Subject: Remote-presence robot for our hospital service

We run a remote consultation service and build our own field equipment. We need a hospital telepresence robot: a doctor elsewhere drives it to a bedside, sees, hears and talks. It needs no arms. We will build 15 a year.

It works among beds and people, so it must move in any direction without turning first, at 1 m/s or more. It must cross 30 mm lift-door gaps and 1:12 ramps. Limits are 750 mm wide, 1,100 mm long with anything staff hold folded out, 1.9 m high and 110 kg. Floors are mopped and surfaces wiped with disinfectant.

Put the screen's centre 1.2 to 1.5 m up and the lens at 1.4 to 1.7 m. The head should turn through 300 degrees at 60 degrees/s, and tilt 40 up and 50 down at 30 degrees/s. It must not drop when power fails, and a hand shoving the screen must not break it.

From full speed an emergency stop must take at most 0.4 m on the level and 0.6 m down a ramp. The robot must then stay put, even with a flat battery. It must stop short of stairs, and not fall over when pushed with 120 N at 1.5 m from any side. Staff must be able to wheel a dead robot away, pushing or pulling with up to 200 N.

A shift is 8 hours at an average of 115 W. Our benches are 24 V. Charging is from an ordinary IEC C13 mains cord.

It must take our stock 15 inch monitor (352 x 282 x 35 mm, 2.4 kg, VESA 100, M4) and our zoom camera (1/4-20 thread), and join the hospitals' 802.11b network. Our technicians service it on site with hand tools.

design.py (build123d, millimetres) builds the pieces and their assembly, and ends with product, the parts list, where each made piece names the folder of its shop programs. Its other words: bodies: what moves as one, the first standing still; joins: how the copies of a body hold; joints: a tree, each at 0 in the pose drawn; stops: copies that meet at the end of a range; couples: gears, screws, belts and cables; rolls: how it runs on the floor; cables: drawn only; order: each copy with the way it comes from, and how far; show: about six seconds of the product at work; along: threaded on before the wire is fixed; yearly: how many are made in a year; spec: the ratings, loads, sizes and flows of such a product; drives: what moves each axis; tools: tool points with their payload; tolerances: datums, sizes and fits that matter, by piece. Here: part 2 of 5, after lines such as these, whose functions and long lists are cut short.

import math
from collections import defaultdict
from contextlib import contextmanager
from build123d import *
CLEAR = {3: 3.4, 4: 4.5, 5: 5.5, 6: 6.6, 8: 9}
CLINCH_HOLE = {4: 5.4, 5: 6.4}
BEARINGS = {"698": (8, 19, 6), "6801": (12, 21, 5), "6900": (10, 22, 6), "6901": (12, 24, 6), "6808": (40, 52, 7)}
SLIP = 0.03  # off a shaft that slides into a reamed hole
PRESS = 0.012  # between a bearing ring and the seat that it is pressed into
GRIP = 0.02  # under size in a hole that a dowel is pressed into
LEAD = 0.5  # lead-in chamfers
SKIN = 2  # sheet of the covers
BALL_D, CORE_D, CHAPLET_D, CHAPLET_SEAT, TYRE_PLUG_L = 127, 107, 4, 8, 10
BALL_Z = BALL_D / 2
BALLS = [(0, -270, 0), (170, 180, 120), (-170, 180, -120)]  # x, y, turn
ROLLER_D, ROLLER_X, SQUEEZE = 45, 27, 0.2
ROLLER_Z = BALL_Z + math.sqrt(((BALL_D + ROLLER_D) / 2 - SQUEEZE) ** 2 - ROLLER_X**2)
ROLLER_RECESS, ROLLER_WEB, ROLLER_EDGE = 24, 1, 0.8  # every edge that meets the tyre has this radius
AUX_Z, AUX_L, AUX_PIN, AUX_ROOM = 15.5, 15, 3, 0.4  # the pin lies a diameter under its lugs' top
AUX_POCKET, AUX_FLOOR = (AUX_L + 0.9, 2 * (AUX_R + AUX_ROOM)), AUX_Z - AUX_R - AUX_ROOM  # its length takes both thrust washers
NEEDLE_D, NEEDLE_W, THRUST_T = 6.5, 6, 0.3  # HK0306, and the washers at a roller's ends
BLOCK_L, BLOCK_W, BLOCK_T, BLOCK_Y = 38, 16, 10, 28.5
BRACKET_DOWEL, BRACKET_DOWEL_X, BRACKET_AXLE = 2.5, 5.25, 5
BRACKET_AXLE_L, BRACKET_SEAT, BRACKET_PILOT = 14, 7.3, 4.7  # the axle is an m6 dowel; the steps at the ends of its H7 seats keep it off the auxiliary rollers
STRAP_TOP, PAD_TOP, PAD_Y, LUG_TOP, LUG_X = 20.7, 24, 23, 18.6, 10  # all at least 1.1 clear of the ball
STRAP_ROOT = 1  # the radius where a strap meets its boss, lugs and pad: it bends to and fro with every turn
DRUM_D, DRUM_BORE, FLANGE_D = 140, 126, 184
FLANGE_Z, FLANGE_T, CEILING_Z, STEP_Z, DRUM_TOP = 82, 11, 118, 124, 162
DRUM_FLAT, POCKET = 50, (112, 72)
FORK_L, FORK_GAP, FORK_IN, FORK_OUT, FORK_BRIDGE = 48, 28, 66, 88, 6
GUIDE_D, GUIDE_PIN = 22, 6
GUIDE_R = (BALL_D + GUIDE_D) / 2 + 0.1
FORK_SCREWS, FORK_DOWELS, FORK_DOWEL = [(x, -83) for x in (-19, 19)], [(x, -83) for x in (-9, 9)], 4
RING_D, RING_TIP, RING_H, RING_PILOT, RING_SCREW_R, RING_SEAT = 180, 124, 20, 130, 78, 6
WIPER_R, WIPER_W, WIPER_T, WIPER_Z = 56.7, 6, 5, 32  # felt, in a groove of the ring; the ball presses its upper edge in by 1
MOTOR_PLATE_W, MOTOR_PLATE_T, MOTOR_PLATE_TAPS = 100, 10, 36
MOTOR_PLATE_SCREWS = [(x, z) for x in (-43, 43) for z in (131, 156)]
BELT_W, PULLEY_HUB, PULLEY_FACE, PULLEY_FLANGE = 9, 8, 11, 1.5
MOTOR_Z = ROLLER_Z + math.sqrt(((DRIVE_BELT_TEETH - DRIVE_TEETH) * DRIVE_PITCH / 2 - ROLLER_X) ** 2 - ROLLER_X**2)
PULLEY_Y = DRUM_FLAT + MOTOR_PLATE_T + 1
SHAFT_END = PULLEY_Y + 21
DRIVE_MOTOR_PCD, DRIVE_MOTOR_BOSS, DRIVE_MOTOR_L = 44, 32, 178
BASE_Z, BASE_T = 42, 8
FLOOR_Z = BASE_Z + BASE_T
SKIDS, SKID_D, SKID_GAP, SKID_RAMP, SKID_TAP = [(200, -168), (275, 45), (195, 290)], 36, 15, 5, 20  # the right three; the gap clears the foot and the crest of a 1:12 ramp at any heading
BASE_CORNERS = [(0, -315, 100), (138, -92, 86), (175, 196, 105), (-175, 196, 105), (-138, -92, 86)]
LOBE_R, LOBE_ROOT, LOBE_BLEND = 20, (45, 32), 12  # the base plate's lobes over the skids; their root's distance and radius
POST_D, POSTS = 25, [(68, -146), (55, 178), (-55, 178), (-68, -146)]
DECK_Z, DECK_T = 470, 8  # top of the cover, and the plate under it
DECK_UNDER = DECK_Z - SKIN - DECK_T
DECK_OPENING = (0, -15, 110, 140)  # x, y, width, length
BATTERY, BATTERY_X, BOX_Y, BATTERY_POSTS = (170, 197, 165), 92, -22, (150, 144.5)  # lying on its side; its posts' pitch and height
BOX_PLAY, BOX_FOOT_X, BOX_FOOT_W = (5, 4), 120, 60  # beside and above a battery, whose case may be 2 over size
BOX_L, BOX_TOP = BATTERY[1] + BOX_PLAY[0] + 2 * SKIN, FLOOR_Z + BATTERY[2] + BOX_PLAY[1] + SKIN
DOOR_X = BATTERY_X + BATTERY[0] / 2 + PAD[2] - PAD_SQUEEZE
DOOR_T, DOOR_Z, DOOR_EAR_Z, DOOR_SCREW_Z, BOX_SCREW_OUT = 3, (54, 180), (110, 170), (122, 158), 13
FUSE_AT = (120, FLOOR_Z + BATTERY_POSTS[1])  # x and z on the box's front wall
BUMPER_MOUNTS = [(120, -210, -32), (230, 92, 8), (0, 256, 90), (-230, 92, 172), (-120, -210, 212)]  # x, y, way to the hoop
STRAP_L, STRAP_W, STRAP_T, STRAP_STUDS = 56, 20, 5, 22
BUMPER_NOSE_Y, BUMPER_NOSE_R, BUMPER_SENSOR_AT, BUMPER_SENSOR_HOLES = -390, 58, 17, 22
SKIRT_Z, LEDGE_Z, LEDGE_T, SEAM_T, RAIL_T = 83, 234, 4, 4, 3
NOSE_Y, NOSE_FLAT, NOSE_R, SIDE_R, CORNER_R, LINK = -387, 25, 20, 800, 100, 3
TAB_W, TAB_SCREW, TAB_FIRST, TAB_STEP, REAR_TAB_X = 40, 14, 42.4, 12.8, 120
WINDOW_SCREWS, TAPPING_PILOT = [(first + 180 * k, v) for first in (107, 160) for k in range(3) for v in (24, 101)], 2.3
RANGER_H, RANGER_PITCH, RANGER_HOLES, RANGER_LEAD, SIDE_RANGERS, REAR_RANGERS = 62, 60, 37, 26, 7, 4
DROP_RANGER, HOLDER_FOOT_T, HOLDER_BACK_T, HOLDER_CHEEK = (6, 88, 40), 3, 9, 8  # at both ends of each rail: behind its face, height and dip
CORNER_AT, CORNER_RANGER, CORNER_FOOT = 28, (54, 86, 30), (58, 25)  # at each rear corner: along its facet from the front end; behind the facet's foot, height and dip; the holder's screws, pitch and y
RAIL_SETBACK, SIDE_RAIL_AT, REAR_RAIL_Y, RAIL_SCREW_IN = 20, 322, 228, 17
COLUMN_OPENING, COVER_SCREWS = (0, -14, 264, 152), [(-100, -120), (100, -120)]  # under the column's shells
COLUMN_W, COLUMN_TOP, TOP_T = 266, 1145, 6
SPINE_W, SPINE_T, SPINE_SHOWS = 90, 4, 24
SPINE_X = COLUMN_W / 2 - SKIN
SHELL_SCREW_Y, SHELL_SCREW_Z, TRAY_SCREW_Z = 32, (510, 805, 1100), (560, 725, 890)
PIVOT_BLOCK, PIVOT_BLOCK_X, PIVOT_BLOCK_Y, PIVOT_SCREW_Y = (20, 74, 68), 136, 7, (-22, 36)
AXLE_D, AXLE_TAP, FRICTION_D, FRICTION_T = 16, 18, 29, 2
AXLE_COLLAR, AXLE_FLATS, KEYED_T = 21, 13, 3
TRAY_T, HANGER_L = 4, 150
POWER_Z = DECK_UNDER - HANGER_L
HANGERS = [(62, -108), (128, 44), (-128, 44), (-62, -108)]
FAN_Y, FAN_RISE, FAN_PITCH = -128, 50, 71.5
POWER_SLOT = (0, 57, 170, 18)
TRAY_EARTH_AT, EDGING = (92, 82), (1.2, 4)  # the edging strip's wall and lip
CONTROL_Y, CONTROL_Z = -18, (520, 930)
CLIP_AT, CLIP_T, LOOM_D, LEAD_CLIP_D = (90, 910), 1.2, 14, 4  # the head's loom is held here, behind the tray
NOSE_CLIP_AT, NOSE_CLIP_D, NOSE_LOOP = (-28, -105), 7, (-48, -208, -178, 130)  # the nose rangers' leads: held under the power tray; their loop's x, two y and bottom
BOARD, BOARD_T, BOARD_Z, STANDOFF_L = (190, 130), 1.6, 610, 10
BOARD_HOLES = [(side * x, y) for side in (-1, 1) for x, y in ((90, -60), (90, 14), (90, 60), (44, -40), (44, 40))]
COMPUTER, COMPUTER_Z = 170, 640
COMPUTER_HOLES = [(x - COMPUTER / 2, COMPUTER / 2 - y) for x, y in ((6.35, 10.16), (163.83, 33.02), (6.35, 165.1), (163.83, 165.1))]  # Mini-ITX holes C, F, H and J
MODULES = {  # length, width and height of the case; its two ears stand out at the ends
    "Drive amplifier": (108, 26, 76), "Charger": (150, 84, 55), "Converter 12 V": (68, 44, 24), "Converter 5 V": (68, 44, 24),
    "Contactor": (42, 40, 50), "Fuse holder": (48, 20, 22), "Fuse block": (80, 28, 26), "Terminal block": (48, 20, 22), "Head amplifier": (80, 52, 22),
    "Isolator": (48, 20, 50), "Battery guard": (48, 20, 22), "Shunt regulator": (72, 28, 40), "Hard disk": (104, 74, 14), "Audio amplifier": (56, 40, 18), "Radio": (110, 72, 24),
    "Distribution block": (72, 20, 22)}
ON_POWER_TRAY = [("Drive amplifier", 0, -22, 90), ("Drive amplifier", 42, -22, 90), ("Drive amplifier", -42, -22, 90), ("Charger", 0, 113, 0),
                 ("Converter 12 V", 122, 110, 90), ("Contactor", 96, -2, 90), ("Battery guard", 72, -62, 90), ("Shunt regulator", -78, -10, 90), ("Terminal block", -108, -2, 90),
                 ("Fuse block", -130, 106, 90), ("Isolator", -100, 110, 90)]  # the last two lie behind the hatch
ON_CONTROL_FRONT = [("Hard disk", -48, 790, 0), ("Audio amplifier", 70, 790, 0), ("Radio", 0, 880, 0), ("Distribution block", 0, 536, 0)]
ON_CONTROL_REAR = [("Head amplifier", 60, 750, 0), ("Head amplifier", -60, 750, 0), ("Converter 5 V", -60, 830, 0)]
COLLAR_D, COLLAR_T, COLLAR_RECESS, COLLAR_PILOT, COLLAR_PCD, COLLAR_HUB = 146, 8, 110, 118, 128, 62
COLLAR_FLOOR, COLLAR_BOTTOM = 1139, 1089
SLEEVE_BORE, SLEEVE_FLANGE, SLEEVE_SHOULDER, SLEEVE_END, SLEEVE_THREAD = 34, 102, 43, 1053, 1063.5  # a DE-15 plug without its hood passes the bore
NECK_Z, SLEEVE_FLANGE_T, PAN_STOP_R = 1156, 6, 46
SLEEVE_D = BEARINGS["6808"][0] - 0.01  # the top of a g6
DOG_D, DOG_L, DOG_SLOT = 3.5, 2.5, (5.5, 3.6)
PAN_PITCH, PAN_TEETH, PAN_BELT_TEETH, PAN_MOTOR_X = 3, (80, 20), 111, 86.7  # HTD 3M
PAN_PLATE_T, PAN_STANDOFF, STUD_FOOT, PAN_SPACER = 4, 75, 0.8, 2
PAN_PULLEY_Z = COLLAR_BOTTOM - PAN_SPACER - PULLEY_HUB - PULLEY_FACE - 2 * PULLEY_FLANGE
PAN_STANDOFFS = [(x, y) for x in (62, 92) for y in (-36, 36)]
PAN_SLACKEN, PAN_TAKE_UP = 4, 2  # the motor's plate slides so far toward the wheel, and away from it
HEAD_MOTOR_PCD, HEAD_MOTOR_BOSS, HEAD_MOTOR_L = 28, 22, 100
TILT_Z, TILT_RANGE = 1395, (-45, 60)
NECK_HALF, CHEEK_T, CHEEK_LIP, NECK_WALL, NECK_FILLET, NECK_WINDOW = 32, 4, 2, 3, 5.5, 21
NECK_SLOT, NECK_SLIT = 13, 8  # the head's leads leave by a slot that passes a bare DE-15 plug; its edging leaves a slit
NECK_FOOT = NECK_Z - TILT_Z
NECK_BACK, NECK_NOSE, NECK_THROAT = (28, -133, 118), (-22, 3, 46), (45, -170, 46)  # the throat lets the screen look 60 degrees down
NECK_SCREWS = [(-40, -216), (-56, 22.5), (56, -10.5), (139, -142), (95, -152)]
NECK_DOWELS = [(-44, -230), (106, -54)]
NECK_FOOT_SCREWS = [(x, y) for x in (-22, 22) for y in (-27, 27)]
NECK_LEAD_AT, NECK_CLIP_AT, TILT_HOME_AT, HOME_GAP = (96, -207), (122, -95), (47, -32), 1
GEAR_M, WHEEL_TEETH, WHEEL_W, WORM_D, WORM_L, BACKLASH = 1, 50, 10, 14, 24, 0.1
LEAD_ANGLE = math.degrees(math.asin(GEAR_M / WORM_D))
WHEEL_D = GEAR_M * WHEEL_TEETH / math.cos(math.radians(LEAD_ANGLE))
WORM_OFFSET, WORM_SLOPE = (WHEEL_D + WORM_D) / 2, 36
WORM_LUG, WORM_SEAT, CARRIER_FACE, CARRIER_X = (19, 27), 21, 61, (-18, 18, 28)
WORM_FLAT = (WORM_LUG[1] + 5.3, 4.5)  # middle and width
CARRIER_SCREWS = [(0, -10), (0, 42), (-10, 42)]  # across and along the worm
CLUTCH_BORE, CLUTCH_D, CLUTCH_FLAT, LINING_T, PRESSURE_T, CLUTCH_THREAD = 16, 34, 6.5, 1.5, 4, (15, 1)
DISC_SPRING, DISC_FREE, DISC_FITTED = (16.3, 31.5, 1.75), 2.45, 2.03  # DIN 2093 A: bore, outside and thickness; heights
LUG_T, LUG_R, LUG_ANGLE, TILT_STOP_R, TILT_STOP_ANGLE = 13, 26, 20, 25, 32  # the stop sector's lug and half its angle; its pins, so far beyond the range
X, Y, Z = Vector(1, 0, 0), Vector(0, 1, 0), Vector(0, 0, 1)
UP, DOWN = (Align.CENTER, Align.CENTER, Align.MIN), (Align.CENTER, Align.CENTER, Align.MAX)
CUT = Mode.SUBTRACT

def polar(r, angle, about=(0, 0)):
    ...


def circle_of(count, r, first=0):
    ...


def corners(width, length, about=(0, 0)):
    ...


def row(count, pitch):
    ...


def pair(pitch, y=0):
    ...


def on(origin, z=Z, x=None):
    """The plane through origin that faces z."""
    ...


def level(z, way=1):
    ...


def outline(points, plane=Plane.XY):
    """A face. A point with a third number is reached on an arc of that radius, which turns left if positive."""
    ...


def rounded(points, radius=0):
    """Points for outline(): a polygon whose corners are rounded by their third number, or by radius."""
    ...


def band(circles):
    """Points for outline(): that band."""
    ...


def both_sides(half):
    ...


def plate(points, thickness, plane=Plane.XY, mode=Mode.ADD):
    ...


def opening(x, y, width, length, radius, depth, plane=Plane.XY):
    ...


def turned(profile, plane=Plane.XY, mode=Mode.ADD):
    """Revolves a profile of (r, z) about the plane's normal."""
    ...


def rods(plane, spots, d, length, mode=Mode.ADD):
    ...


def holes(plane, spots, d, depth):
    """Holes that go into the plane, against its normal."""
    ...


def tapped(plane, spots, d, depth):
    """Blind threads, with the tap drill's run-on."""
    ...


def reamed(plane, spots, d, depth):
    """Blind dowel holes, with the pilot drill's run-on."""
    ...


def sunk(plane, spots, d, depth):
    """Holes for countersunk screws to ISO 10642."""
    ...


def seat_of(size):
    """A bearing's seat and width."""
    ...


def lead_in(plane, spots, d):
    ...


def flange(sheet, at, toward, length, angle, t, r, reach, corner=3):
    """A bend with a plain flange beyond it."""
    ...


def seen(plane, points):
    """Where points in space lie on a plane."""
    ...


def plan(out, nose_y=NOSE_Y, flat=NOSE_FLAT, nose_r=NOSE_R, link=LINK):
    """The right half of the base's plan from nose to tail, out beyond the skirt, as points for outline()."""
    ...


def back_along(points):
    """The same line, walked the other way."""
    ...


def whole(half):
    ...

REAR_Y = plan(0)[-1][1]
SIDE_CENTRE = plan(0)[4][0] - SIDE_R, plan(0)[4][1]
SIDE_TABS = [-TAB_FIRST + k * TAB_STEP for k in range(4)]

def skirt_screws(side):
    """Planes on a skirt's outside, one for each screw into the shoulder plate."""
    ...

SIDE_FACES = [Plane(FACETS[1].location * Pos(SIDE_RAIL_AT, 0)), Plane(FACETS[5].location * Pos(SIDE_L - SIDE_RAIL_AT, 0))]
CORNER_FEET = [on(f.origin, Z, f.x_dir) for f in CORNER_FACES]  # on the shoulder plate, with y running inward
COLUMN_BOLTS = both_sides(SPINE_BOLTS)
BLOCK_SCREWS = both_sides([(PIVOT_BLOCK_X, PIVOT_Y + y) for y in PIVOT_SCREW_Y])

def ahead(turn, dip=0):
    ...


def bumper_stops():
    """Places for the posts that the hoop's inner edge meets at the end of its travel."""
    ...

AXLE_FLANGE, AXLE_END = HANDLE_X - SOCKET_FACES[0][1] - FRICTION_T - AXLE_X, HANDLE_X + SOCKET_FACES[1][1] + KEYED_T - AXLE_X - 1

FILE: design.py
def axle_profile():
    """z runs out from the block's face. Both ends stop short, so that the screw clamps the block and the knob the socket"""
    r, start, collar = (AXLE_D - SLIP) / 2, 1 - PIVOT_BLOCK[0], (AXLE_COLLAR - 0.1) / 2
    return [(0, start), (r - LEAD, start), (r, start + LEAD), (r, 0), (collar, 0), (collar, AXLE_FLANGE - 4.5), (FRICTION_D / 2, AXLE_FLANGE - 2), (FRICTION_D / 2, AXLE_FLANGE),
            (r, AXLE_FLANGE), (r, AXLE_END - LEAD), (r - LEAD, AXLE_END), (0, AXLE_END)]


def make_handle_axle():
    profile = axle_profile()
    with BuildPart() as part:
        turned(profile)
        tapped(level(profile[0][1], -1), [(0, 0)], 8, AXLE_TAP)
        tapped(level(AXLE_END), [(0, 0)], 8, AXLE_TAP)
        for way in (-1, 1):
            plate(corners(4, AXLE_D, (way * (AXLE_FLATS / 2 + 2), 0)), KEYED_T + 1, level(AXLE_END, -1), CUT)
    return part.part


def make_keyed_washer():
    """Sits on the axle's flats, so that the socket can't turn the knob"""
    r, half = AXLE_D / 2 + 0.2, AXLE_FLATS / 2 + 0.2
    y = math.sqrt(r**2 - half**2)
    with BuildPart() as part:
        Cylinder(12, KEYED_T, align=UP)
        plate([(half, -y, r), (half, y), (-half, y, r), (-half, -y)], KEYED_T, mode=CUT)
    return part.part


def knob_profile():
    return [(0, 0), (9.5, 0), (9.5, 21), (24, 21), (26, 23), (26, 34), (24, 36), (0, 36)]


def make_handle_knob():
    """Five lobes."""
    with BuildPart() as part:
        turned(knob_profile())
        holes(level(knob_profile()[-1][1]), circle_of(5, 31), 20, 16)
        tapped(level(0, -1), [(0, 0)], 8, 15)
    return part.part


def volume_knob_profile():
    return [(3, 0), (9, 0), (9, 3), (7, 4), (7, 13), (6, 14), (0, 14), (0, 9), (3, 9)]


def make_volume_knob():
    with BuildPart() as part:
        turned(volume_knob_profile())
        holes(on((0, -7, 6), -Y), [(0, 0)], 3, 7)
    return part.part


# ---------------------------------------------------------------- ball drives

UNITS = [Pos(x, y) * Rot(0, 0, turn) for x, y, turn in BALLS]
QUARTERS = [Rot(0, 0, 90 * k) for k in range(4)]
FLANGE_HOLES = [tuple((q * Pos(*s)).position)[:2] for q in QUARTERS for s in FORK_SCREWS]
FLANGE_DOWELS = [tuple((q * Pos(*s)).position)[:2] for q in QUARTERS for s in FORK_DOWELS]
FORK_SLOT = [(FORK_DOWELS[1][0] + s, FORK_DOWELS[1][1]) for s in row(2, 0.6)]  # a fork is pressed on its first dowel, and takes the second in a slot
RING_SCREWS = circle_of(4, RING_SCREW_R, 45)
BRACKET_DOWELS = [(x, y) for x in (-BRACKET_DOWEL_X, BRACKET_DOWEL_X) for y in (-BLOCK_Y, BLOCK_Y)]


def placed(frame, spots):
    return [tuple((frame * Pos(*s)).position)[:2] for s in spots]


def core_profile():
    r = CORE_D / 2
    pole = math.sqrt(r**2 - 6**2)
    return [(0, -pole), (6, -pole), (r, 0, r), (6, pole, r), (0, pole)]


def make_ball_core():
    """The mould's two pins centre it by the holes in its poles."""
    with BuildPart() as part:
        turned(core_profile())
        for way in (-1, 1):
            reamed(level(way * core_profile()[-1][1], way), [(0, 0)], CHAPLET_D, CHAPLET_SEAT)
    return part.part


def make_ball_tyre():
    with BuildPart() as part:
        Sphere(BALL_D / 2)
        turned(core_profile(), mode=CUT)
        Cylinder(CHAPLET_D / 2, 2 * BALL_D, mode=CUT)
    return part.part


EDGE_R = ROLLER_D / 2 - ROLLER_EDGE  # from the sphere's centre to the centre of an edge's radius
LIP_ANGLE = math.degrees(math.acos((ROLLER_RECESS / 2 + ROLLER_EDGE) / EDGE_R))  # where the sphere runs into it, from the equator
AUX_ANGLE = math.degrees(math.asin((AUX_L / 2 - ROLLER_EDGE) / EDGE_R))
LIP = polar(EDGE_R, LIP_ANGLE)
ROLLER_END = LIP[1] + ROLLER_EDGE


def primary_inside(stock=0):
    """From the web out to the crest of the lip; with stock, for the seat that is ground."""
    seat, recess = seat_of("6801")[0] / 2 - stock, ROLLER_RECESS / 2
    return [(9, ROLLER_WEB), (seat, ROLLER_WEB), (seat, 5.9 - stock), (seat + stock + LEAD, 5.9 + LEAD), (recess, 5.9 + LEAD), (recess, LIP[1]), (LIP[0], ROLLER_END, -ROLLER_EDGE)]


def primary_profile():
    r = ROLLER_D / 2
    half = primary_inside() + [(*polar(r, LIP_ANGLE), -ROLLER_EDGE)]
    return half + [(*polar(r, -LIP_ANGLE), -r)] + [(a, -b, -arc) for a, b, arc in back_along(half)[1:]]


def make_primary_roller():
    with BuildPart() as part:
        turned(primary_profile())
    return part.part


def auxiliary_profile():
    """A spindle that carries the primary roller's sphere on across its pole. It runs on two needle bearings, with grease between them."""
    r, bore, half, centre = ROLLER_D / 2, (NEEDLE_D - PRESS) / 2, AUX_L / 2, (-AUX_Z, 0)
    end = polar(EDGE_R, AUX_ANGLE, centre)[0]
    return [(bore, -half), (end, -half), (*polar(r, -AUX_ANGLE, centre), ROLLER_EDGE), (*polar(r, AUX_ANGLE, centre), r), (end, half, ROLLER_EDGE), (bore, half)]


def make_auxiliary_roller():
    with BuildPart() as part:
        turned(auxiliary_profile())
    return part.part


def make_extension_plate():
    """z runs out along the primary roller's axis from its middle. The strap is low where the ball passes."""
    inside, end, boss, spigot = BLOCK_L / 2, BLOCK_Y + BLOCK_T / 2, ROLLER_RECESS / 2 - 0.5, BEARINGS["6801"][0] / 2
    seat = ROLLER_WEB + BEARINGS["6801"][2]
    waist, step = [(14, -29), (10, -29), (6, -15), (6, 15), (10, 29), (14, 29)], PAD_TOP - STRAP_TOP
    with BuildPart() as part:
        turned([(0, 0.5), (spigot - LEAD, 0.5), (spigot, 0.5 + LEAD), (spigot, seat), (7.25, seat), (7.25, seat + 1), (boss, seat + 1),
                (boss, inside - STRAP_ROOT), (boss + STRAP_ROOT, inside, -STRAP_ROOT), (0, inside)])
        plate(corners(BLOCK_W, 2 * end), PAD_TOP - inside, level(inside))
        opening(0, step, 2 * PAD_Y, 2 * step, STRAP_ROOT, BLOCK_W, on((-BLOCK_W / 2, 0, STRAP_TOP), X))
        for way in (-1, 1):
            with BuildPart(mode=CUT) as side:
                plate([(way * x, y) for x, y in waist], PAD_TOP - LUG_TOP, level(LUG_TOP))
                fillet(side.edges().group_by(Axis.Z)[0], STRAP_ROOT)
            plate(corners(2, 30, (way * (LUG_X + 1), 0)), inside, mode=CUT)
        opening(0, 0, *AUX_POCKET, 2.5, PAD_TOP - AUX_FLOOR, level(AUX_FLOOR))
        holes(on((boss, 0, AUX_Z), X), [(0, 0)], AUX_PIN - GRIP, 2 * boss)
        holes(level(AUX_Z), [(0, 0)], BRACKET_PILOT, AUX_Z)
        holes(level(0, -1), [(0, 0)], BRACKET_AXLE, BRACKET_SEAT)
        holes(level(PAD_TOP), BRACKET_DOWELS, BRACKET_DOWEL - GRIP, PAD_TOP - inside)
        holes(level(PAD_TOP), [(0, -BLOCK_Y), (0, BLOCK_Y)], CLEAR[3], PAD_TOP - inside)
        holes(level(PAD_TOP), [(0, -BLOCK_Y), (0, BLOCK_Y)], 6, 3.2)
    return part.part


def make_end_block():
    with BuildPart() as part:
        Box(BLOCK_L, BLOCK_T, BLOCK_W)
        holes(on(Y * BLOCK_T / 2, Y), [(0, 0)], BEARINGS["6900"][0], BLOCK_T)
        holes(level(BLOCK_W / 2), [(0, 0)], CLEAR[4], BLOCK_W / 2)
        for way in (-1, 1):
            end = on(X * way * BLOCK_L / 2, X * way, Z)
            tapped(end, [(0, 0)], 3, 5.5)
            reamed(end, pair(2 * BRACKET_DOWEL_X), BRACKET_DOWEL + SLIP, 5)
    return part.part


def journal_profile(head_d, end):
    """z runs out from the bracket's middle; the shoulder bears on the inner ring."""
    start, r, seat = BLOCK_Y - BLOCK_T / 2 + 0.3, BEARINGS["6900"][0] / 2, DRUM_FLAT - BEARINGS["6900"][2] - 1
    return [(0, start), (r - LEAD, start), (r - SLIP / 2, start + LEAD), (r - SLIP / 2, seat), (r, seat + 0.5), (r, DRUM_FLAT),
            (head_d / 2, DRUM_FLAT), (head_d / 2, end - LEAD), (head_d / 2 - LEAD, end), (0, end)]


def drive_shaft_profile():
    return journal_profile(12 - SLIP, SHAFT_END)


def idle_pin_profile():
    return journal_profile(13, DRUM_FLAT + 3)


def make_drive_shaft():
    with BuildPart() as part:
        turned(drive_shaft_profile())
        holes(on((0, 6, BLOCK_Y), Y), [(0, 0)], 4, 12)
        with Locations((5, 0, PULLEY_Y + PULLEY_HUB / 2)):
            Box(2, 14, 9, align=(Align.MIN, Align.CENTER, Align.CENTER), mode=CUT)  # flat for the set screw
    return part.part


def make_idle_pin():
    with BuildPart() as part:
        turned(idle_pin_profile())
        holes(on((0, 6, BLOCK_Y), Y), [(0, 0)], 4, 12)
    return part.part


def housing_profile():
    bore, drum, top = DRUM_BORE / 2, DRUM_D / 2, FLANGE_Z + FLANGE_T
    return [(bore, FLANGE_Z), (FLANGE_D / 2, FLANGE_Z), (FLANGE_D / 2, top), (drum, top), (drum, DRUM_TOP), (0, DRUM_TOP), (0, CEILING_Z), (bore, CEILING_Z)]


def make_ball_housing():
    seat, width = seat_of("6900")
    with BuildPart() as part:
        turned(housing_profile())
        opening(0, 0, *POCKET, 8.5, DRUM_TOP - CEILING_Z, level(CEILING_Z))
        holes(level(FLANGE_Z + FLANGE_T), FLANGE_HOLES, CLEAR[5], FLANGE_T)
        holes(level(FLANGE_Z + FLANGE_T), FLANGE_DOWELS, FORK_DOWEL - GRIP, FLANGE_T)
        for way in (-1, 1):
            plate(corners(DRUM_D, 40, (0, way * (DRUM_FLAT + 20))), DRUM_TOP - STEP_Z, level(STEP_Z), CUT)
            face = on((0, way * DRUM_FLAT, ROLLER_Z), Y * way)
            holes(face, [(-ROLLER_X, 0), (ROLLER_X, 0)], seat, width)
            holes(face, [(-ROLLER_X, 0), (ROLLER_X, 0)], 18, DRUM_FLAT - POCKET[1] / 2)
            lead_in(face, [(-ROLLER_X, 0), (ROLLER_X, 0)], seat)
        holes(on((0, -DRUM_FLAT, 0), -Y), MOTOR_PLATE_SCREWS, 5, DRUM_FLAT - POCKET[1] / 2)
    return part.part


def make_guide_fork():
    top = FLANGE_Z - FORK_BRIDGE
    with BuildPart() as part:
        plate(rounded(both_sides([(FORK_GAP / 2, top, 0), (FORK_GAP / 2, FLOOR_Z), (FORK_L / 2, FLOOR_Z), (FORK_L / 2, FLANGE_Z)])), FORK_OUT - FORK_IN, on((0, -FORK_IN, 0), -Y))
        holes(on((FORK_L / 2, -GUIDE_R, BALL_Z), X), [(0, 0)], GUIDE_PIN - GRIP, FORK_L)
        lead_in(on((FORK_L / 2, -GUIDE_R, BALL_Z), X), [(0, 0)], GUIDE_PIN - GRIP)
        holes(level(FLANGE_Z), FORK_SCREWS, CLEAR[5], FLANGE_Z - FLOOR_Z)
        holes(level(FLANGE_Z), FORK_DOWELS[:1], FORK_DOWEL - GRIP, FORK_BRIDGE)
        plate(band([(*end, (FORK_DOWEL + SLIP) / 2) for end in FORK_SLOT]), FORK_BRIDGE, level(top), CUT)
    return part.part


def guide_profile():
    half, r, bore = FORK_GAP / 2 - 0.4, GUIDE_D / 2, GUIDE_PIN / 2 + 0.05
    return [(bore, -half), (r - 1, -half), (r, 1 - half), (r, half - 1), (r - 1, half), (bore, half)]


def make_guide_roller():
    with BuildPart() as part:
        turned(guide_profile())
    return part.part


def ring_profile():
    low, high, r, pilot = BASE_Z - RING_H, BASE_Z + 3, BALL_D / 2 + 1.2, RING_PILOT / 2 - 0.2
    clear = lambda z: math.sqrt(r**2 - (BALL_Z - z) ** 2)
    return [(clear(low), low), (RING_TIP / 2, low), (RING_D / 2, BASE_Z - 4), (RING_D / 2, BASE_Z), (pilot, BASE_Z), (pilot, high - LEAD), (pilot - LEAD, high), (clear(high), high), (clear(low), low, -r)]


def make_retainer_ring():
    """Its felt wipes water, hair and grit off the ball before they reach the rollers."""
    with BuildPart() as part:
        turned(ring_profile())
        rods(level(WIPER_Z), [(0, 0)], 2 * (WIPER_R + WIPER_W), WIPER_T, CUT)
        holes(level(BASE_Z), RING_SCREWS, CLEAR[5], RING_H)
        holes(level(BASE_Z - RING_SEAT), RING_SCREWS, 11, RING_H)
    return part.part


def make_motor_plate():
    """The motor slides in its slots to tighten the belt."""
    face, top = on((0, -DRUM_FLAT, 0), -Y), LEDGE_Z - LEDGE_T
    with BuildPart() as part:
        plate(corners(MOTOR_PLATE_W, top - STEP_Z - 0.5, (0, (top + STEP_Z + 0.5) / 2)), MOTOR_PLATE_T, face)
        with BuildSketch(face) as slots:
            with Locations((0, MOTOR_Z - 1)):
                SlotCenterToCenter(4, DRIVE_MOTOR_BOSS + 0.2, rotation=90)
            with Locations(*[(x, MOTOR_Z - 1 + z) for x, z in circle_of(4, DRIVE_MOTOR_PCD / 2, 45)]):
                SlotCenterToCenter(4, CLEAR[5], rotation=90)
        extrude(slots.sketch, amount=MOTOR_PLATE_T, mode=CUT)
        holes(face.offset(MOTOR_PLATE_T), [(-ROLLER_X, ROLLER_Z), (ROLLER_X, ROLLER_Z)], 18, MOTOR_PLATE_T)
        holes(face.offset(MOTOR_PLATE_T), MOTOR_PLATE_SCREWS, CLEAR[5], MOTOR_PLATE_T)
        holes(face.offset(MOTOR_PLATE_T), MOTOR_PLATE_SCREWS, 10, 5)
        tapped(level(top), LEDGE_SCREWS, 5, 12)
    return part.part


LEDGE_SCREWS = [(x, -DRUM_FLAT - MOTOR_PLATE_T / 2) for x in (-MOTOR_PLATE_TAPS, MOTOR_PLATE_TAPS)]


# ---------------------------------------------------------------- frame and trays

STRAPS = [Pos(x, y) * Rot(0, 0, way) for x, y, way in BUMPER_MOUNTS]
BUMPER_SENSORS = [STRAPS[k] * Pos(BUMPER_SENSOR_AT, side * STRAP_W / 2, FLOOR_Z) * Rot(0, 0, side * 90) for k, side in ((0, 1), (2, 1), (4, -1))]
BOX_SCREWS = corners(2 * BOX_FOOT_X, BOX_L + 2 * BOX_SCREW_OUT)
DOOR_SCREWS = [(y, z) for y in row(2, BOX_L + 2 * BOX_SCREW_OUT) for z in DOOR_SCREW_Z]
FUSE_FACE = on((FUSE_AT[0], -BOX_L / 2, FUSE_AT[1]), -Y)
RAILS = [(on(f.origin - f.z_dir * RAIL_SETBACK, Z, f.x_dir), SIDE_RANGERS) for f in SIDE_FACES] + [(on((0, REAR_RAIL_Y, LEDGE_Z), Z, -X), REAR_RANGERS)]


def make_base_plate():
    top = level(BASE_T)
    with BuildPart() as part:
        with BuildSketch() as shape:
            add(outline(band(BASE_CORNERS)))
            for x, y in both_sides(SKIDS):
                root = polar(-LOBE_ROOT[0], math.degrees(math.atan2(y, x)), (x, y))
                add(outline(band([(x, y, LOBE_R), (*root, LOBE_ROOT[1])])))
            offset(amount=LOBE_BLEND)
            offset(amount=-LOBE_BLEND)
        extrude(shape.sketch, amount=BASE_T)
        sunk(top, both_sides(SKIDS), 8, BASE_T)
        holes(top, BALLS, RING_PILOT, BASE_T)
        holes(top, [p for unit in UNITS for p in placed(unit, FLANGE_HOLES + RING_SCREWS)], 5, BASE_T)
        holes(top, placed(Pos(0, BOX_Y), BOX_SCREWS), CLEAR[6], BASE_T)
        holes(top, POSTS + bumper_stops(), CLEAR[8], BASE_T)
        holes(top, BUMPER_MOUNTS, CLEAR[6], BASE_T)
        holes(top, [p for s in BUMPER_SENSORS for p in placed(s, pair(BUMPER_SENSOR_HOLES))], 3, BASE_T)
    return part.part


def skid_profile():
    r = SKID_D / 2
    return [(0, SKID_GAP), (r - SKID_RAMP, SKID_GAP), (r, SKID_GAP + SKID_RAMP), (r, BASE_Z - LEAD), (r - LEAD, BASE_Z), (0, BASE_Z)]


def make_skid():
    with BuildPart() as part:
        turned(skid_profile())
        tapped(level(BASE_Z), [(0, 0)], 8, SKID_TAP)
    return part.part


def make_post():
    length = DECK_UNDER - FLOOR_Z
    with BuildPart() as part:
        Cylinder(POST_D / 2, length, align=UP)
        tapped(level(length), [(0, 0)], 8, 20)
        tapped(level(0, -1), [(0, 0)], 8, 20)
    return part.part


def make_deck_plate():
    top = level(DECK_T)
    with BuildPart() as part:
        plate(rounded(both_sides([(105, -165), (148, -50), (148, 160), (70, 193)]), 8), DECK_T)
        opening(*DECK_OPENING, 12, DECK_T)
        sunk(top, POSTS, 8, DECK_T)
        sunk(top, HANGERS, 5, DECK_T)
        holes(top, COLUMN_BOLTS, 8, DECK_T)
        holes(top, COVER_SCREWS, 4, DECK_T)
        holes(top, BLOCK_SCREWS, 6, DECK_T)
    return part.part


def make_battery_wall():
    """The front of the battery box; turned half round, the rear. The batteries slide in freely on the base plate, under its lip."""
    wall, r, (low, high) = on((0, SKIN - BOX_L / 2, 0), -Y), SKIN, DOOR_EAR_Z
    half, foot, top = DOOR_X - SKIN - r, FLOOR_Z + SKIN + r, BOX_TOP - SKIN - r
    with BuildPart() as part:
        plate(corners(2 * half, top - foot, (0, (top + foot) / 2)), SKIN, wall)
        flange(wall, (0, top), 90, 2 * half, 90, SKIN, r, 34)
        for side in (-1, 1):
            flange(wall, (side * BOX_FOOT_X, foot), -90, BOX_FOOT_W, -90, SKIN, r, 19)
            flange(wall, (side * half, (low + high) / 2), 90 - side * 90, high - low, -90, SKIN, r, 19)
            holes(on(X * side * DOOR_X, X * side), DOOR_SCREWS, CLINCH_HOLE[5], SKIN)
        holes(level(FLOOR_Z + SKIN), BOX_SCREWS, CLINCH_HOLE[5], SKIN)
        holes(FUSE_FACE, ears("Fuse holder"), 4, SKIN)
    return part.part


def make_battery_door():
    """x runs along the robot and y up. It ends under the battery's posts."""
    y, ear = BATTERY[1] / 2, BOX_L / 2 + BOX_SCREW_OUT + 8
    with BuildPart() as part:
        plate(rounded(both_sides([(y, DOOR_Z[0]), (y, DOOR_EAR_Z[0]), (ear, DOOR_EAR_Z[0]), (ear, DOOR_Z[1])]), 5), DOOR_T)
        holes(level(DOOR_T), DOOR_SCREWS, CLEAR[5] + 1, DOOR_T)
    return part.part


def rail_screws(count):
    return [(x, RAIL_SCREW_IN) for x in row(3 if count > 5 else 2, 180)]


def make_shoulder_plate():
    """The ledge between cover and skirts. It lies on the motor plates, and its tabs take the skirts' screws."""
    sheet, r = level(LEDGE_Z - LEDGE_T), 4
    chord = math.sqrt((SIDE_R - SKIN) ** 2 - TAB_W**2 / 4)
    tabs = [((side * polar(chord, a, SIDE_CENTRE)[0], polar(chord, a, SIDE_CENTRE)[1]), a if side > 0 else 180 - a, TAB_W) for a in SIDE_TABS for side in (-1, 1)]
    tabs += [((0, NOSE_Y + SKIN), -90, 2 * NOSE_FLAT)] + [((x, REAR_Y - SKIN), 90, TAB_W if x else 2 * NOSE_FLAT) for x in (-REAR_TAB_X, 0, REAR_TAB_X)]
    with BuildPart() as part:
        plate(whole(plan(-SKIN - 0.3)), LEDGE_T, sheet)
        plate(rounded(both_sides([(22, -318), (212, 186), (200, 200)]), 10), LEDGE_T, sheet, CUT)
        for unit in UNITS:
            opening(0, 30 - DRUM_FLAT, 24, 60, 3, LEDGE_T, Plane(unit * sheet.location))  # over the gearhead
        for at, toward, width in tabs:
            root = polar(-r - LEDGE_T, toward, at)
            edge = Plane(sheet.location * Pos(*root) * Rot(0, 0, toward - 90))
            plate(both_sides([(width / 2, 0), (width / 2, -2), (width / 2 + LEDGE_T, -2), (width / 2 + LEDGE_T, 14)]), LEDGE_T, edge, CUT)
            flange(sheet, root, toward, width, 90, LEDGE_T, r, 9, 2)
        for spot in skirt_screws(1) + skirt_screws(-1):
            holes(spot, [(0, 0)], 4, SKIN + LEDGE_T + 1)
        holes(level(LEDGE_Z), [p for unit in UNITS for p in placed(unit, LEDGE_SCREWS)], CLEAR[5] + 0.5, LEDGE_T)
        holes(level(LEDGE_Z), [p for rail, count in RAILS for p in placed(rail.location, rail_screws(count))], 4, LEDGE_T)
        holes(level(LEDGE_Z), [p for foot in CORNER_FEET for p in placed(foot.location, pair(*CORNER_FOOT))], 4, LEDGE_T)
    return part.part


def ranger_rail(count):
    """An angle whose outer face stands on y = 0 and looks toward -y."""
    length, t = count * RANGER_PITCH, RAIL_T
    with BuildPart() as part:
        plate(rounded([(-length / 2, 2 * t, 0), (length / 2, 2 * t, 0), (length / 2, 24), (-length / 2, 24)], 3), t)
        flange(Plane.XY, (0, 2 * t), -90, length, -90, t, t, RANGER_H + 3)
        holes(level(t), rail_screws(count), CLEAR[4], t)
        holes(on((0, 0, RANGER_H), -Y), [(x + d, 0) for x in row(count, RANGER_PITCH) for d in row(2, RANGER_HOLES)], 3, t)
        holes(on((0, 0, RANGER_H - RANGER_LEAD), -Y), [(x, 0) for x in row(count - 2, RANGER_PITCH)], 12, t)  # for the level rangers' leads
    return part.part


def make_side_ranger_rail():
    return ranger_rail(SIDE_RANGERS)


def make_rear_ranger_rail():
    return ranger_rail(REAR_RANGERS)


DROP_SEAT = on((0, *DROP_RANGER[:2]), ahead(0, DROP_RANGER[2]))


def make_drop_holder():
    """Sits over a rail's top edge. Its ranger looks down through the window, and meets the floor at 490 of its 800"""
    half, low, top = RANGER_HOLES / 2 + HOLDER_CHEEK / 2 + 1, RANGER_H - 5, RANGER_H + 2 * RAIL_T + 3.5
    side = lambda x: on((x, 0, 0), X, Y)
    back = seen(side(0), [DROP_SEAT.from_local_coords((0, v, w)) for v, w in ((-6, 0), (6, 0), (6, -HOLDER_BACK_T), (-6, -HOLDER_BACK_T))])
    cheek = [(0, top), (0, low), (-HOLDER_FOOT_T, low), (-HOLDER_FOOT_T, top + 3), *back, (back[-1][0], top + 10), (2 * RAIL_T, top)]
    with BuildPart() as part:
        plate(back, 2 * half, side(-half))
        for x in (-half, half - HOLDER_CHEEK):
            plate(cheek, HOLDER_CHEEK, side(x))
        holes(on((0, -HOLDER_FOOT_T, RANGER_H), -Y), pair(RANGER_HOLES), CLEAR[3], HOLDER_FOOT_T)
        holes(DROP_SEAT, pair(RANGER_HOLES), TAPPING_PILOT, HOLDER_BACK_T)
    return part.part


CORNER_SEAT = on((0, *CORNER_RANGER[:2]), ahead(0, CORNER_RANGER[2]))


def make_corner_holder():
    """Stands on the shoulder plate in a rear corner. Its long-range ranger looks down through the corner window, and meets the floor at 620 of its 1500"""
    half = RANGER_HOLES / 2 + HOLDER_CHEEK / 2 + 1
    side = lambda x: on((x, 0, 0), X, Y)
    back = seen(side(0), [CORNER_SEAT.from_local_coords((0, v, w)) for v, w in ((-6, 0), (6, 0), (6, -HOLDER_BACK_T), (-6, -HOLDER_BACK_T))])
    with BuildPart() as part:
        plate(rounded(corners(CORNER_FOOT[0] + 10, 16, (0, CORNER_FOOT[1])), 3), HOLDER_FOOT_T)
        plate(back, 2 * half, side(-half))
        for x in (-half, half - HOLDER_CHEEK):  # the ranger's lead passes between the two legs
            plate([(20, 0), (32, 0), *back[::-1]], HOLDER_CHEEK, side(x))
        holes(level(HOLDER_FOOT_T), pair(*CORNER_FOOT), CLEAR[4], HOLDER_FOOT_T)
        holes(CORNER_SEAT, pair(RANGER_HOLES), TAPPING_PILOT, HOLDER_BACK_T)
    return part.part


def ears(name):
    return [(x, 0) for x in row(2, MODULES[name][0] + 12)]


def clip_eye(bore):
    """A P-clip's screw, from the middle of its loop."""
    return bore / 2 + 8, 0


CONTROL_FRONT, CONTROL_REAR = on((0, CONTROL_Y, 0), -Y), on((0, CONTROL_Y + TRAY_T, 0), Y, -X)
MOUNTED = [(name, face.location * Pos(x, y) * Rot(0, 0, turn)) for face, things in ((level(POWER_Z), ON_POWER_TRAY), (CONTROL_FRONT, ON_CONTROL_FRONT), (CONTROL_REAR, ON_CONTROL_REAR)) for name, x, y, turn in things]
LOOM_CLIP = CONTROL_REAR.location * Pos(*CLIP_AT)
NOSE_CLIP = on((*NOSE_CLIP_AT, POWER_Z - TRAY_T), -Z).location
FAN_FACE = on((0, FAN_Y + TRAY_T, POWER_Z + FAN_RISE), Y)

def make_power_tray():
    sheet, root = level(POWER_Z - TRAY_T), FAN_Y + TRAY_T + 5
    with BuildPart() as part:
        plate(rounded(both_sides([(46, root, 0), (46, root + 2, 0), (50, root + 2, 0), (50, root - 6, 0), (80, root - 6), (148, 40), (148, 160)]), 6), TRAY_T, sheet)
        flange(sheet, (0, root), -90, 92, -90, TRAY_T, 5, 2 * FAN_RISE - 10, 5)
        holes(FAN_FACE, [(0, 0)], 74, TRAY_T)
        holes(FAN_FACE, corners(FAN_PITCH, FAN_PITCH), 4, TRAY_T)
        opening(*POWER_SLOT, 6, TRAY_T, sheet)
        holes(level(POWER_Z), HANGERS, CLEAR[5], TRAY_T)
        holes(level(POWER_Z), [TRAY_EARTH_AT], 5, TRAY_T)
        holes(Plane(NOSE_CLIP), [clip_eye(NOSE_CLIP_D)], 4, TRAY_T)
        for name, place in MOUNTED[:len(ON_POWER_TRAY)]:
            holes(Plane(place), ears(name), 4, TRAY_T)
    return part.part


def make_control_tray():
    """It also braces the two spines."""
    low, high = CONTROL_Z
    sheet, half = CONTROL_FRONT.offset(-TRAY_T), SPINE_X - SPINE_T - TRAY_T - 5
    with BuildPart() as part:
        plate(both_sides([(half, low), (half, high)]), TRAY_T, sheet)
        holes(Plane(LOOM_CLIP), [clip_eye(LOOM_D)], 4, TRAY_T)
        for side in (-1, 1):
            leg = flange(sheet, (side * half, (low + high) / 2), 90 - side * 90, high - low, 90, TRAY_T, 5, 22)
            holes(leg.offset(TRAY_T), seen(leg, [(0, 0, z) for z in TRAY_SCREW_Z]), 4, TRAY_T)
        for name, place in MOUNTED[len(ON_POWER_TRAY):]:
            holes(Plane(place), ears(name), 4, TRAY_T)
        holes(CONTROL_FRONT, [(x, COMPUTER_Z + y) for x, y in COMPUTER_HOLES] + [(x, BOARD_Z + y) for x, y in BOARD_HOLES], 3, TRAY_T)
    return part.part


def make_controller_board():
    with BuildPart() as part:
        plate(corners(*BOARD), BOARD_T)
        holes(level(BOARD_T), BOARD_HOLES, 3.2, BOARD_T)
    return part.part


# ---------------------------------------------------------------- pan drive

def collar_profile():
    seat, width = seat_of("6808")
    r, top, under = seat / 2, COLUMN_TOP + COLLAR_T, COLLAR_FLOOR - 6
    return [(r + LEAD, COLLAR_BOTTOM), (COLLAR_HUB / 2, COLLAR_BOTTOM), (COLLAR_HUB / 2, under), (COLLAR_PILOT / 2 - 1, under), (COLLAR_PILOT / 2, under + 1),
            (COLLAR_PILOT / 2, COLUMN_TOP), (COLLAR_D / 2, COLUMN_TOP), (COLLAR_D / 2, top - 3), (COLLAR_D / 2 - 3, top, 3), (COLLAR_RECESS / 2, top),
            (COLLAR_RECESS / 2, COLLAR_FLOOR), (r + LEAD, COLLAR_FLOOR), (r, COLLAR_FLOOR - LEAD), (r, COLLAR_FLOOR - width), (r - 2, COLLAR_FLOOR - width),
            (r - 2, COLLAR_BOTTOM + width), (r, COLLAR_BOTTOM + width), (r, COLLAR_BOTTOM + LEAD)]


def make_pan_collar():
    with BuildPart() as part:
        turned(collar_profile())
        sunk(level(COLUMN_TOP + COLLAR_T), circle_of(6, COLLAR_PCD / 2), 4, COLLAR_T)
        holes(level(COLLAR_FLOOR), [(0, PAN_STOP_R)], 6 - GRIP, 6)
        holes(level(COLLAR_FLOOR), [(0, -PAN_STOP_R)], 8.5, 6)
    return part.part


def sleeve_profile():
    r, bore, under = SLEEVE_D / 2, SLEEVE_BORE / 2, NECK_Z - SLEEVE_FLANGE_T
    return [(bore + 1, SLEEVE_END), (r - 1.2, SLEEVE_END), (r, SLEEVE_END + 1.2), (r, SLEEVE_THREAD), (r - 1.2, SLEEVE_THREAD), (r - 1.2, SLEEVE_THREAD + 3),
            (r, SLEEVE_THREAD + 3), (r, COLLAR_FLOOR), (SLEEVE_SHOULDER / 2, COLLAR_FLOOR), (SLEEVE_SHOULDER / 2, under), (SLEEVE_FLANGE / 2, under),
            (SLEEVE_FLANGE / 2, NECK_Z), (bore + 1, NECK_Z), (bore, NECK_Z - 1), (bore, SLEEVE_END + 1)]


def make_pan_sleeve():
    """It slides into both bearings by hand. M40 x 1.5 at its foot, for a KM8 lock nut."""
    with BuildPart() as part:
        turned(sleeve_profile())
        holes(level(NECK_Z), NECK_FOOT_SCREWS, CLEAR[5], SLEEVE_FLANGE_T)
        holes(level(NECK_Z), [(0, -PAN_STOP_R)], 5 - GRIP, SLEEVE_FLANGE_T)
        with BuildSketch(on((0, 0, PAN_PULLEY_Z + PULLEY_HUB / 2), X, Z)) as way:
            SlotOverall(*DOG_SLOT)  # the pulley's screw lies in it as a key, and doesn't press on the thin wall
        extrude(way.sketch, amount=SLEEVE_BORE, mode=CUT)
    return part.part


def spacer_profile():
    bore, d, width = BEARINGS["6808"]
    length, end, middle = COLLAR_FLOOR - COLLAR_BOTTOM - 2 * width, SLEEVE_SHOULDER / 2, d / 2 - 2.3
    return [(bore / 2 + 0.3, 0), (end, 0), (end, 2), (middle, 4), (middle, length - 4), (end, length - 2), (end, length), (bore / 2 + 0.3, length)]


def make_bearing_spacer():
    """Carries the lock nut's force from one inner ring to the other, past the balls. Its belly keeps it in line until the sleeve is in."""
    with BuildPart() as part:
        turned(spacer_profile())
    return part.part


def pan_spacer_profile():
    bore, r = BEARINGS["6808"][0] / 2 + 0.1, SLEEVE_SHOULDER / 2
    return [(bore, 0), (r, 0), (r, PAN_SPACER), (bore, PAN_SPACER)]


def make_pan_spacer():
    """Between the wheel and the lower bearing; it bears on the inner ring alone"""
    with BuildPart() as part:
        turned(pan_spacer_profile())
    return part.part


def make_pan_motor_plate():
    """It slides in its slots: in, so that the belt goes over the wheel slack, and out, to tighten it."""
    with BuildPart() as part:
        plate(rounded([(52, -45), (102, -45), (112, -20), (112, 20), (102, 45), (52, 45)], 6), PAN_PLATE_T)
        with BuildSketch() as slots:
            with Locations(*[(x + (PAN_SLACKEN - PAN_TAKE_UP) / 2, y) for x, y in PAN_STANDOFFS]):
                SlotCenterToCenter(PAN_SLACKEN + PAN_TAKE_UP, CLEAR[5])
        extrude(slots.sketch, amount=PAN_PLATE_T, mode=CUT)
        holes(level(PAN_PLATE_T), [(PAN_MOTOR_X, 0)], HEAD_MOTOR_BOSS + 0.4, PAN_PLATE_T)
        holes(level(PAN_PLATE_T), [(PAN_MOTOR_X, y) for y in row(2, HEAD_MOTOR_PCD)], CLEAR[3], PAN_PLATE_T)
    return part.part


# ---------------------------------------------------------------- neck and tilt drive

WORM_WAY = Vector(0, *polar(1, -WORM_SLOPE))
WORM_FRAME = Plane(X.cross(WORM_WAY) * -WORM_OFFSET, X, WORM_WAY)  # z along the worm toward the motor, y away from the wheel
KEY_ANGLE = 270 - WORM_SLOPE  # the tilt pin's keys and the stop sector's lug point at the worm when the head is level
TILT_STOPS = [polar(TILT_STOP_R, KEY_ANGLE + end + math.copysign(TILT_STOP_ANGLE, end)) for end in TILT_RANGE]
DOWEL_WAY = (Vector(NECK_DOWELS[1]) - Vector(NECK_DOWELS[0])).normalized()
DOWEL_SLOT = [tuple(Vector(NECK_DOWELS[1]) + DOWEL_WAY * s)[:2] for s in row(2, 0.6)]  # the left half takes the second dowel in a slot


def neck_circles(inset):
    grow = lambda c, sign=1: (c[0], c[1], sign * c[2] - inset)
    return [grow(NECK_BACK), grow(NECK_NOSE), grow(NECK_THROAT, -1)]


def neck_outline(inset):
    return band([(inset - 54, NECK_FOOT + 4, 4), (80 - 2 * inset, NECK_FOOT + 10, 10), *neck_circles(inset), (inset - 54, NECK_FOOT + 30 - inset, 4)])


def sector(centre, inner, outer, start, end):
    return [polar(inner, start, centre), polar(outer, start, centre), polar(outer, end, centre), polar(inner, end, centre)]


def neck_half(side):
    """Built as the right half, from the parting face x = 0 outward."""
    deep, split, way = NECK_HALF - CHEEK_T, on((0, 0, 0), X, Y), SLEEVE_BORE / 2
    seat, width = seat_of("6901")
    with BuildPart() as part:
        plate(neck_outline(0), CHEEK_T, split.offset(deep))
        plate(neck_outline(CHEEK_LIP), deep, split)
        with BuildSketch(split) as room:
            add(outline(band([(48, NECK_FOOT + 11.5, 6), (78, NECK_FOOT + 15.5, 10), *neck_circles(CHEEK_LIP + NECK_WALL)])))
            with Locations(*NECK_SCREWS[1:], *NECK_DOWELS[1:]):
                Circle(5, mode=CUT)
            offset(amount=-NECK_FILLET)
            offset(amount=NECK_FILLET)
        extrude(room.sketch, amount=deep, mode=CUT)
        plate(rounded([(-way, NECK_FOOT - 10, 0), (way, NECK_FOOT - 10, 0), (way, NECK_FOOT + 5.5, 0), (54, NECK_FOOT + 5.5, 0), (54, NECK_FOOT + 17.5, 0), (-way, NECK_FOOT + 19, NECK_FILLET)]), way, split, CUT)
        plate(sector(NECK_THROAT, 40, 53.5, -68, -36), NECK_WINDOW, split, CUT)  # window to the plugs
        plate(corners(NECK_SLOT, NECK_NOSE[2] / 2, (NECK_NOSE[0], NECK_NOSE[1] + NECK_NOSE[2])), NECK_WINDOW, split, CUT)  # way out for the head's cables
        if side > 0:
            rods(split.offset(deep - width), [(0, 0)], 32, width)
        else:
            plate(band([circle for stop in TILT_STOPS for circle in ((0, 0, 16), (*stop, 8))]), width, split.offset(deep - width))
        holes(split.offset(deep), [(0, 0)], seat, width)
        holes(split.offset(NECK_HALF), [(0, 0)], 18, CHEEK_T)
        lead_in(on(X * (deep - width), -X), [(0, 0)], seat)
        reamed(on((0, 0, 0), -X, -Y), [(-y, z) for y, z in NECK_DOWELS[:2 if side > 0 else 1]], 5 - GRIP if side > 0 else 5 + SLIP, 10)
        tapped(level(NECK_FOOT, -1), [(x, -y) for x, y in NECK_FOOT_SCREWS if x > 0], 5, 12)
        if side > 0:
            tapped(on((0, 0, 0), -X, -Y), [(-y, z) for y, z in NECK_SCREWS], 4, 10)
            holes(split.offset(NECK_HALF), seen(split, [WORM_FRAME.from_local_coords((0, *s)) for s in CARRIER_SCREWS]), CLEAR[4] + 0.3, CHEEK_T)
        else:
            plate(band([(*end, 2.5 + SLIP / 2) for end in DOWEL_SLOT]), 8, split, CUT)
            holes(split.offset(NECK_HALF), NECK_SCREWS, CLEAR[4], NECK_HALF)
            holes(split.offset(NECK_HALF), TILT_STOPS, 6 - GRIP, CHEEK_T + width)
            holes(split.offset(NECK_HALF), [NECK_LEAD_AT, TILT_HOME_AT], 8, CHEEK_T)
            holes(split.offset(NECK_HALF), [NECK_CLIP_AT], 4, CHEEK_T)
            mirror(about=Plane.YZ, mode=Mode.REPLACE)
    return part.part


def make_right_neck_half():
    return neck_half(1)


def make_left_neck_half():
    return neck_half(-1)


CARRIER_MOTOR_SCREWS = [(0, -HEAD_MOTOR_PCD / 2), (0, HEAD_MOTOR_PCD / 2), (-HEAD_MOTOR_PCD / 2, 0)]


def make_worm_carrier():
    """Holds the worm's two bearings and its motor; its play on its screws sets the backlash"""
    near, far = WORM_LUG
    open_x, bed_x, foot_x = CARRIER_X
    seat, width = seat_of("698")
    side = lambda x: on((x, 0, 0), X, Y)
    with BuildPart() as part:
        plate(rounded([(-11.5, -far), (11.5, -far), (11.5, far + 4, 8), (18, far + 10, 8), (18, CARRIER_FACE), (-18, CARRIER_FACE), (-18, far + 10, 8), (-11.5, far + 4, 8)]), foot_x - open_x, side(open_x))
        for start, end in ((-near, near), (far, CARRIER_FACE - 6)):
            plate(corners(40, end - start, (0, (start + end) / 2)), bed_x - open_x, side(open_x), CUT)
        plate(corners(40, 2 * far + 2), 6, side(open_x), CUT)
        for way in (-1, 1):
            holes(level(way * far, way), [(0, 0)], seat, width)
            holes(level(way * far, way), [(0, 0)], 16.5, far - near)
            lead_in(level(way * far, way), [(0, 0)], seat)
        holes(level(CARRIER_FACE), [(0, 0)], HEAD_MOTOR_BOSS + 0.1, 6)
        holes(level(CARRIER_FACE), CARRIER_MOTOR_SCREWS, CLEAR[3], 6)
        holes(side(foot_x), CARRIER_SCREWS, 4, foot_x - bed_x)
    return part.part


def worm_profile():
    r, tip, half, far = BEARINGS["698"][0] / 2, WORM_D / 2 + GEAR_M, WORM_L / 2, WORM_LUG[1]
    return [(0, -far - 12), (r - 0.8, -far - 12), (r, -far - 11.2), (r, -WORM_SEAT), (5.5, -WORM_SEAT), (5.5, -half), (tip, -half), (tip, half), (5.5, half),
            (5.5, WORM_SEAT), (r, WORM_SEAT), (r, far + 12 - LEAD), (r - LEAD, far + 12), (0, far + 12)]


WORM_LEAD = math.pi * GEAR_M / math.cos(math.radians(LEAD_ANGLE))
WORM_ROOT = WORM_D / 2 - 1.25 * GEAR_M
WORM_GAP = WORM_LEAD / 2 - 2.5 * GEAR_M * math.tan(math.radians(20))  # at the root


def make_worm():
    """One start, right-handed, with hardened flanks; M8 at its nose"""
    flank = 2.5 * GEAR_M * math.tan(math.radians(20))
    section = [(WORM_ROOT, -WORM_GAP / 2), (WORM_ROOT + 2.5 * GEAR_M, -WORM_GAP / 2 - flank), (WORM_ROOT + 2.5 * GEAR_M, WORM_GAP / 2 + flank), (WORM_ROOT, WORM_GAP / 2)]
    groove = Solid.sweep(outline(section, Plane.XZ), Wire([Edge.make_helix(WORM_LEAD, WORM_LEAD, WORM_ROOT)]), is_frenet=True)
    with BuildPart() as part:
        turned(worm_profile())
        for k in range(-5, 5):
            add(groove.moved(Pos(0, 0, k * WORM_LEAD) * Rot(0, 0, -90)), mode=CUT)
        with Locations((-3, 0, WORM_FLAT[0])):
            Box(2, 10, WORM_FLAT[1], align=(Align.MAX, Align.CENTER, Align.CENTER), mode=CUT)  # the coupling's screw sits in it, against the worm's thrust
    return part.part


def wheel_teeth(z):
    """The wheel's section at z along its axis. Away from the middle the teeth climb and lean, to wrap round the worm."""
    r, worm, involute = WHEEL_D / 2, WORM_D / 2, lambda a: math.tan(a) - a
    throat = lambda radius: WORM_OFFSET - math.sqrt(radius**2 - z**2)
    wrap = math.asin(z / worm)
    pressure = math.atan(math.tan(math.radians(20)) * math.cos(wrap))
    thick = WORM_LEAD / 4 + (throat(worm) - r) * math.tan(pressure) - BACKLASH * (0.5 + wrap**2)
    half = lambda at: math.degrees(thick / r + involute(pressure) - involute(math.acos(r * math.cos(pressure) / at)))
    root, tip = throat(worm + 1.25 * GEAR_M), min(throat(worm - GEAR_M), r + 1.5 * GEAR_M)
    curve, lean = math.sqrt(((root + tip) / 2) ** 2 - (r * math.cos(pressure)) ** 2), math.degrees(WORM_LEAD * wrap / (2 * math.pi * r))
    return outline([p for a in (lean + k * 360 / WHEEL_TEETH for k in range(WHEEL_TEETH))
                    for p in (polar(root, a - half(root)), (*polar(tip, a - half(tip)), curve), polar(tip, a + half(tip)), (*polar(root, a + half(root)), curve))], level(z))


def make_worm_wheel():
    """A stock throated wheel, which meets the worm along a line. It has no key: the slip clutch drives through its faces"""
    with BuildPart() as part:
        loft([wheel_teeth(z) for z in row(5, WHEEL_W / 4)])
        holes(level(WHEEL_W / 2), [(0, 0)], CLUTCH_BORE, WHEEL_W)
    return part.part


CLUTCH_FACE = WHEEL_W / 2 + LINING_T  # along the pin from its middle: collar, stop sector, lining, wheel, lining, pressure washer, disc springs, nut
PIN_COLLAR_Z, DISC_FACE = -CLUTCH_FACE - LUG_T, CLUTCH_FACE + PRESSURE_T
NUT_FACE = DISC_FACE + 2 * DISC_FITTED
CLUTCH_SEAT_END, CLUTCH_RELIEF = NUT_FACE - 0.6, 1.5
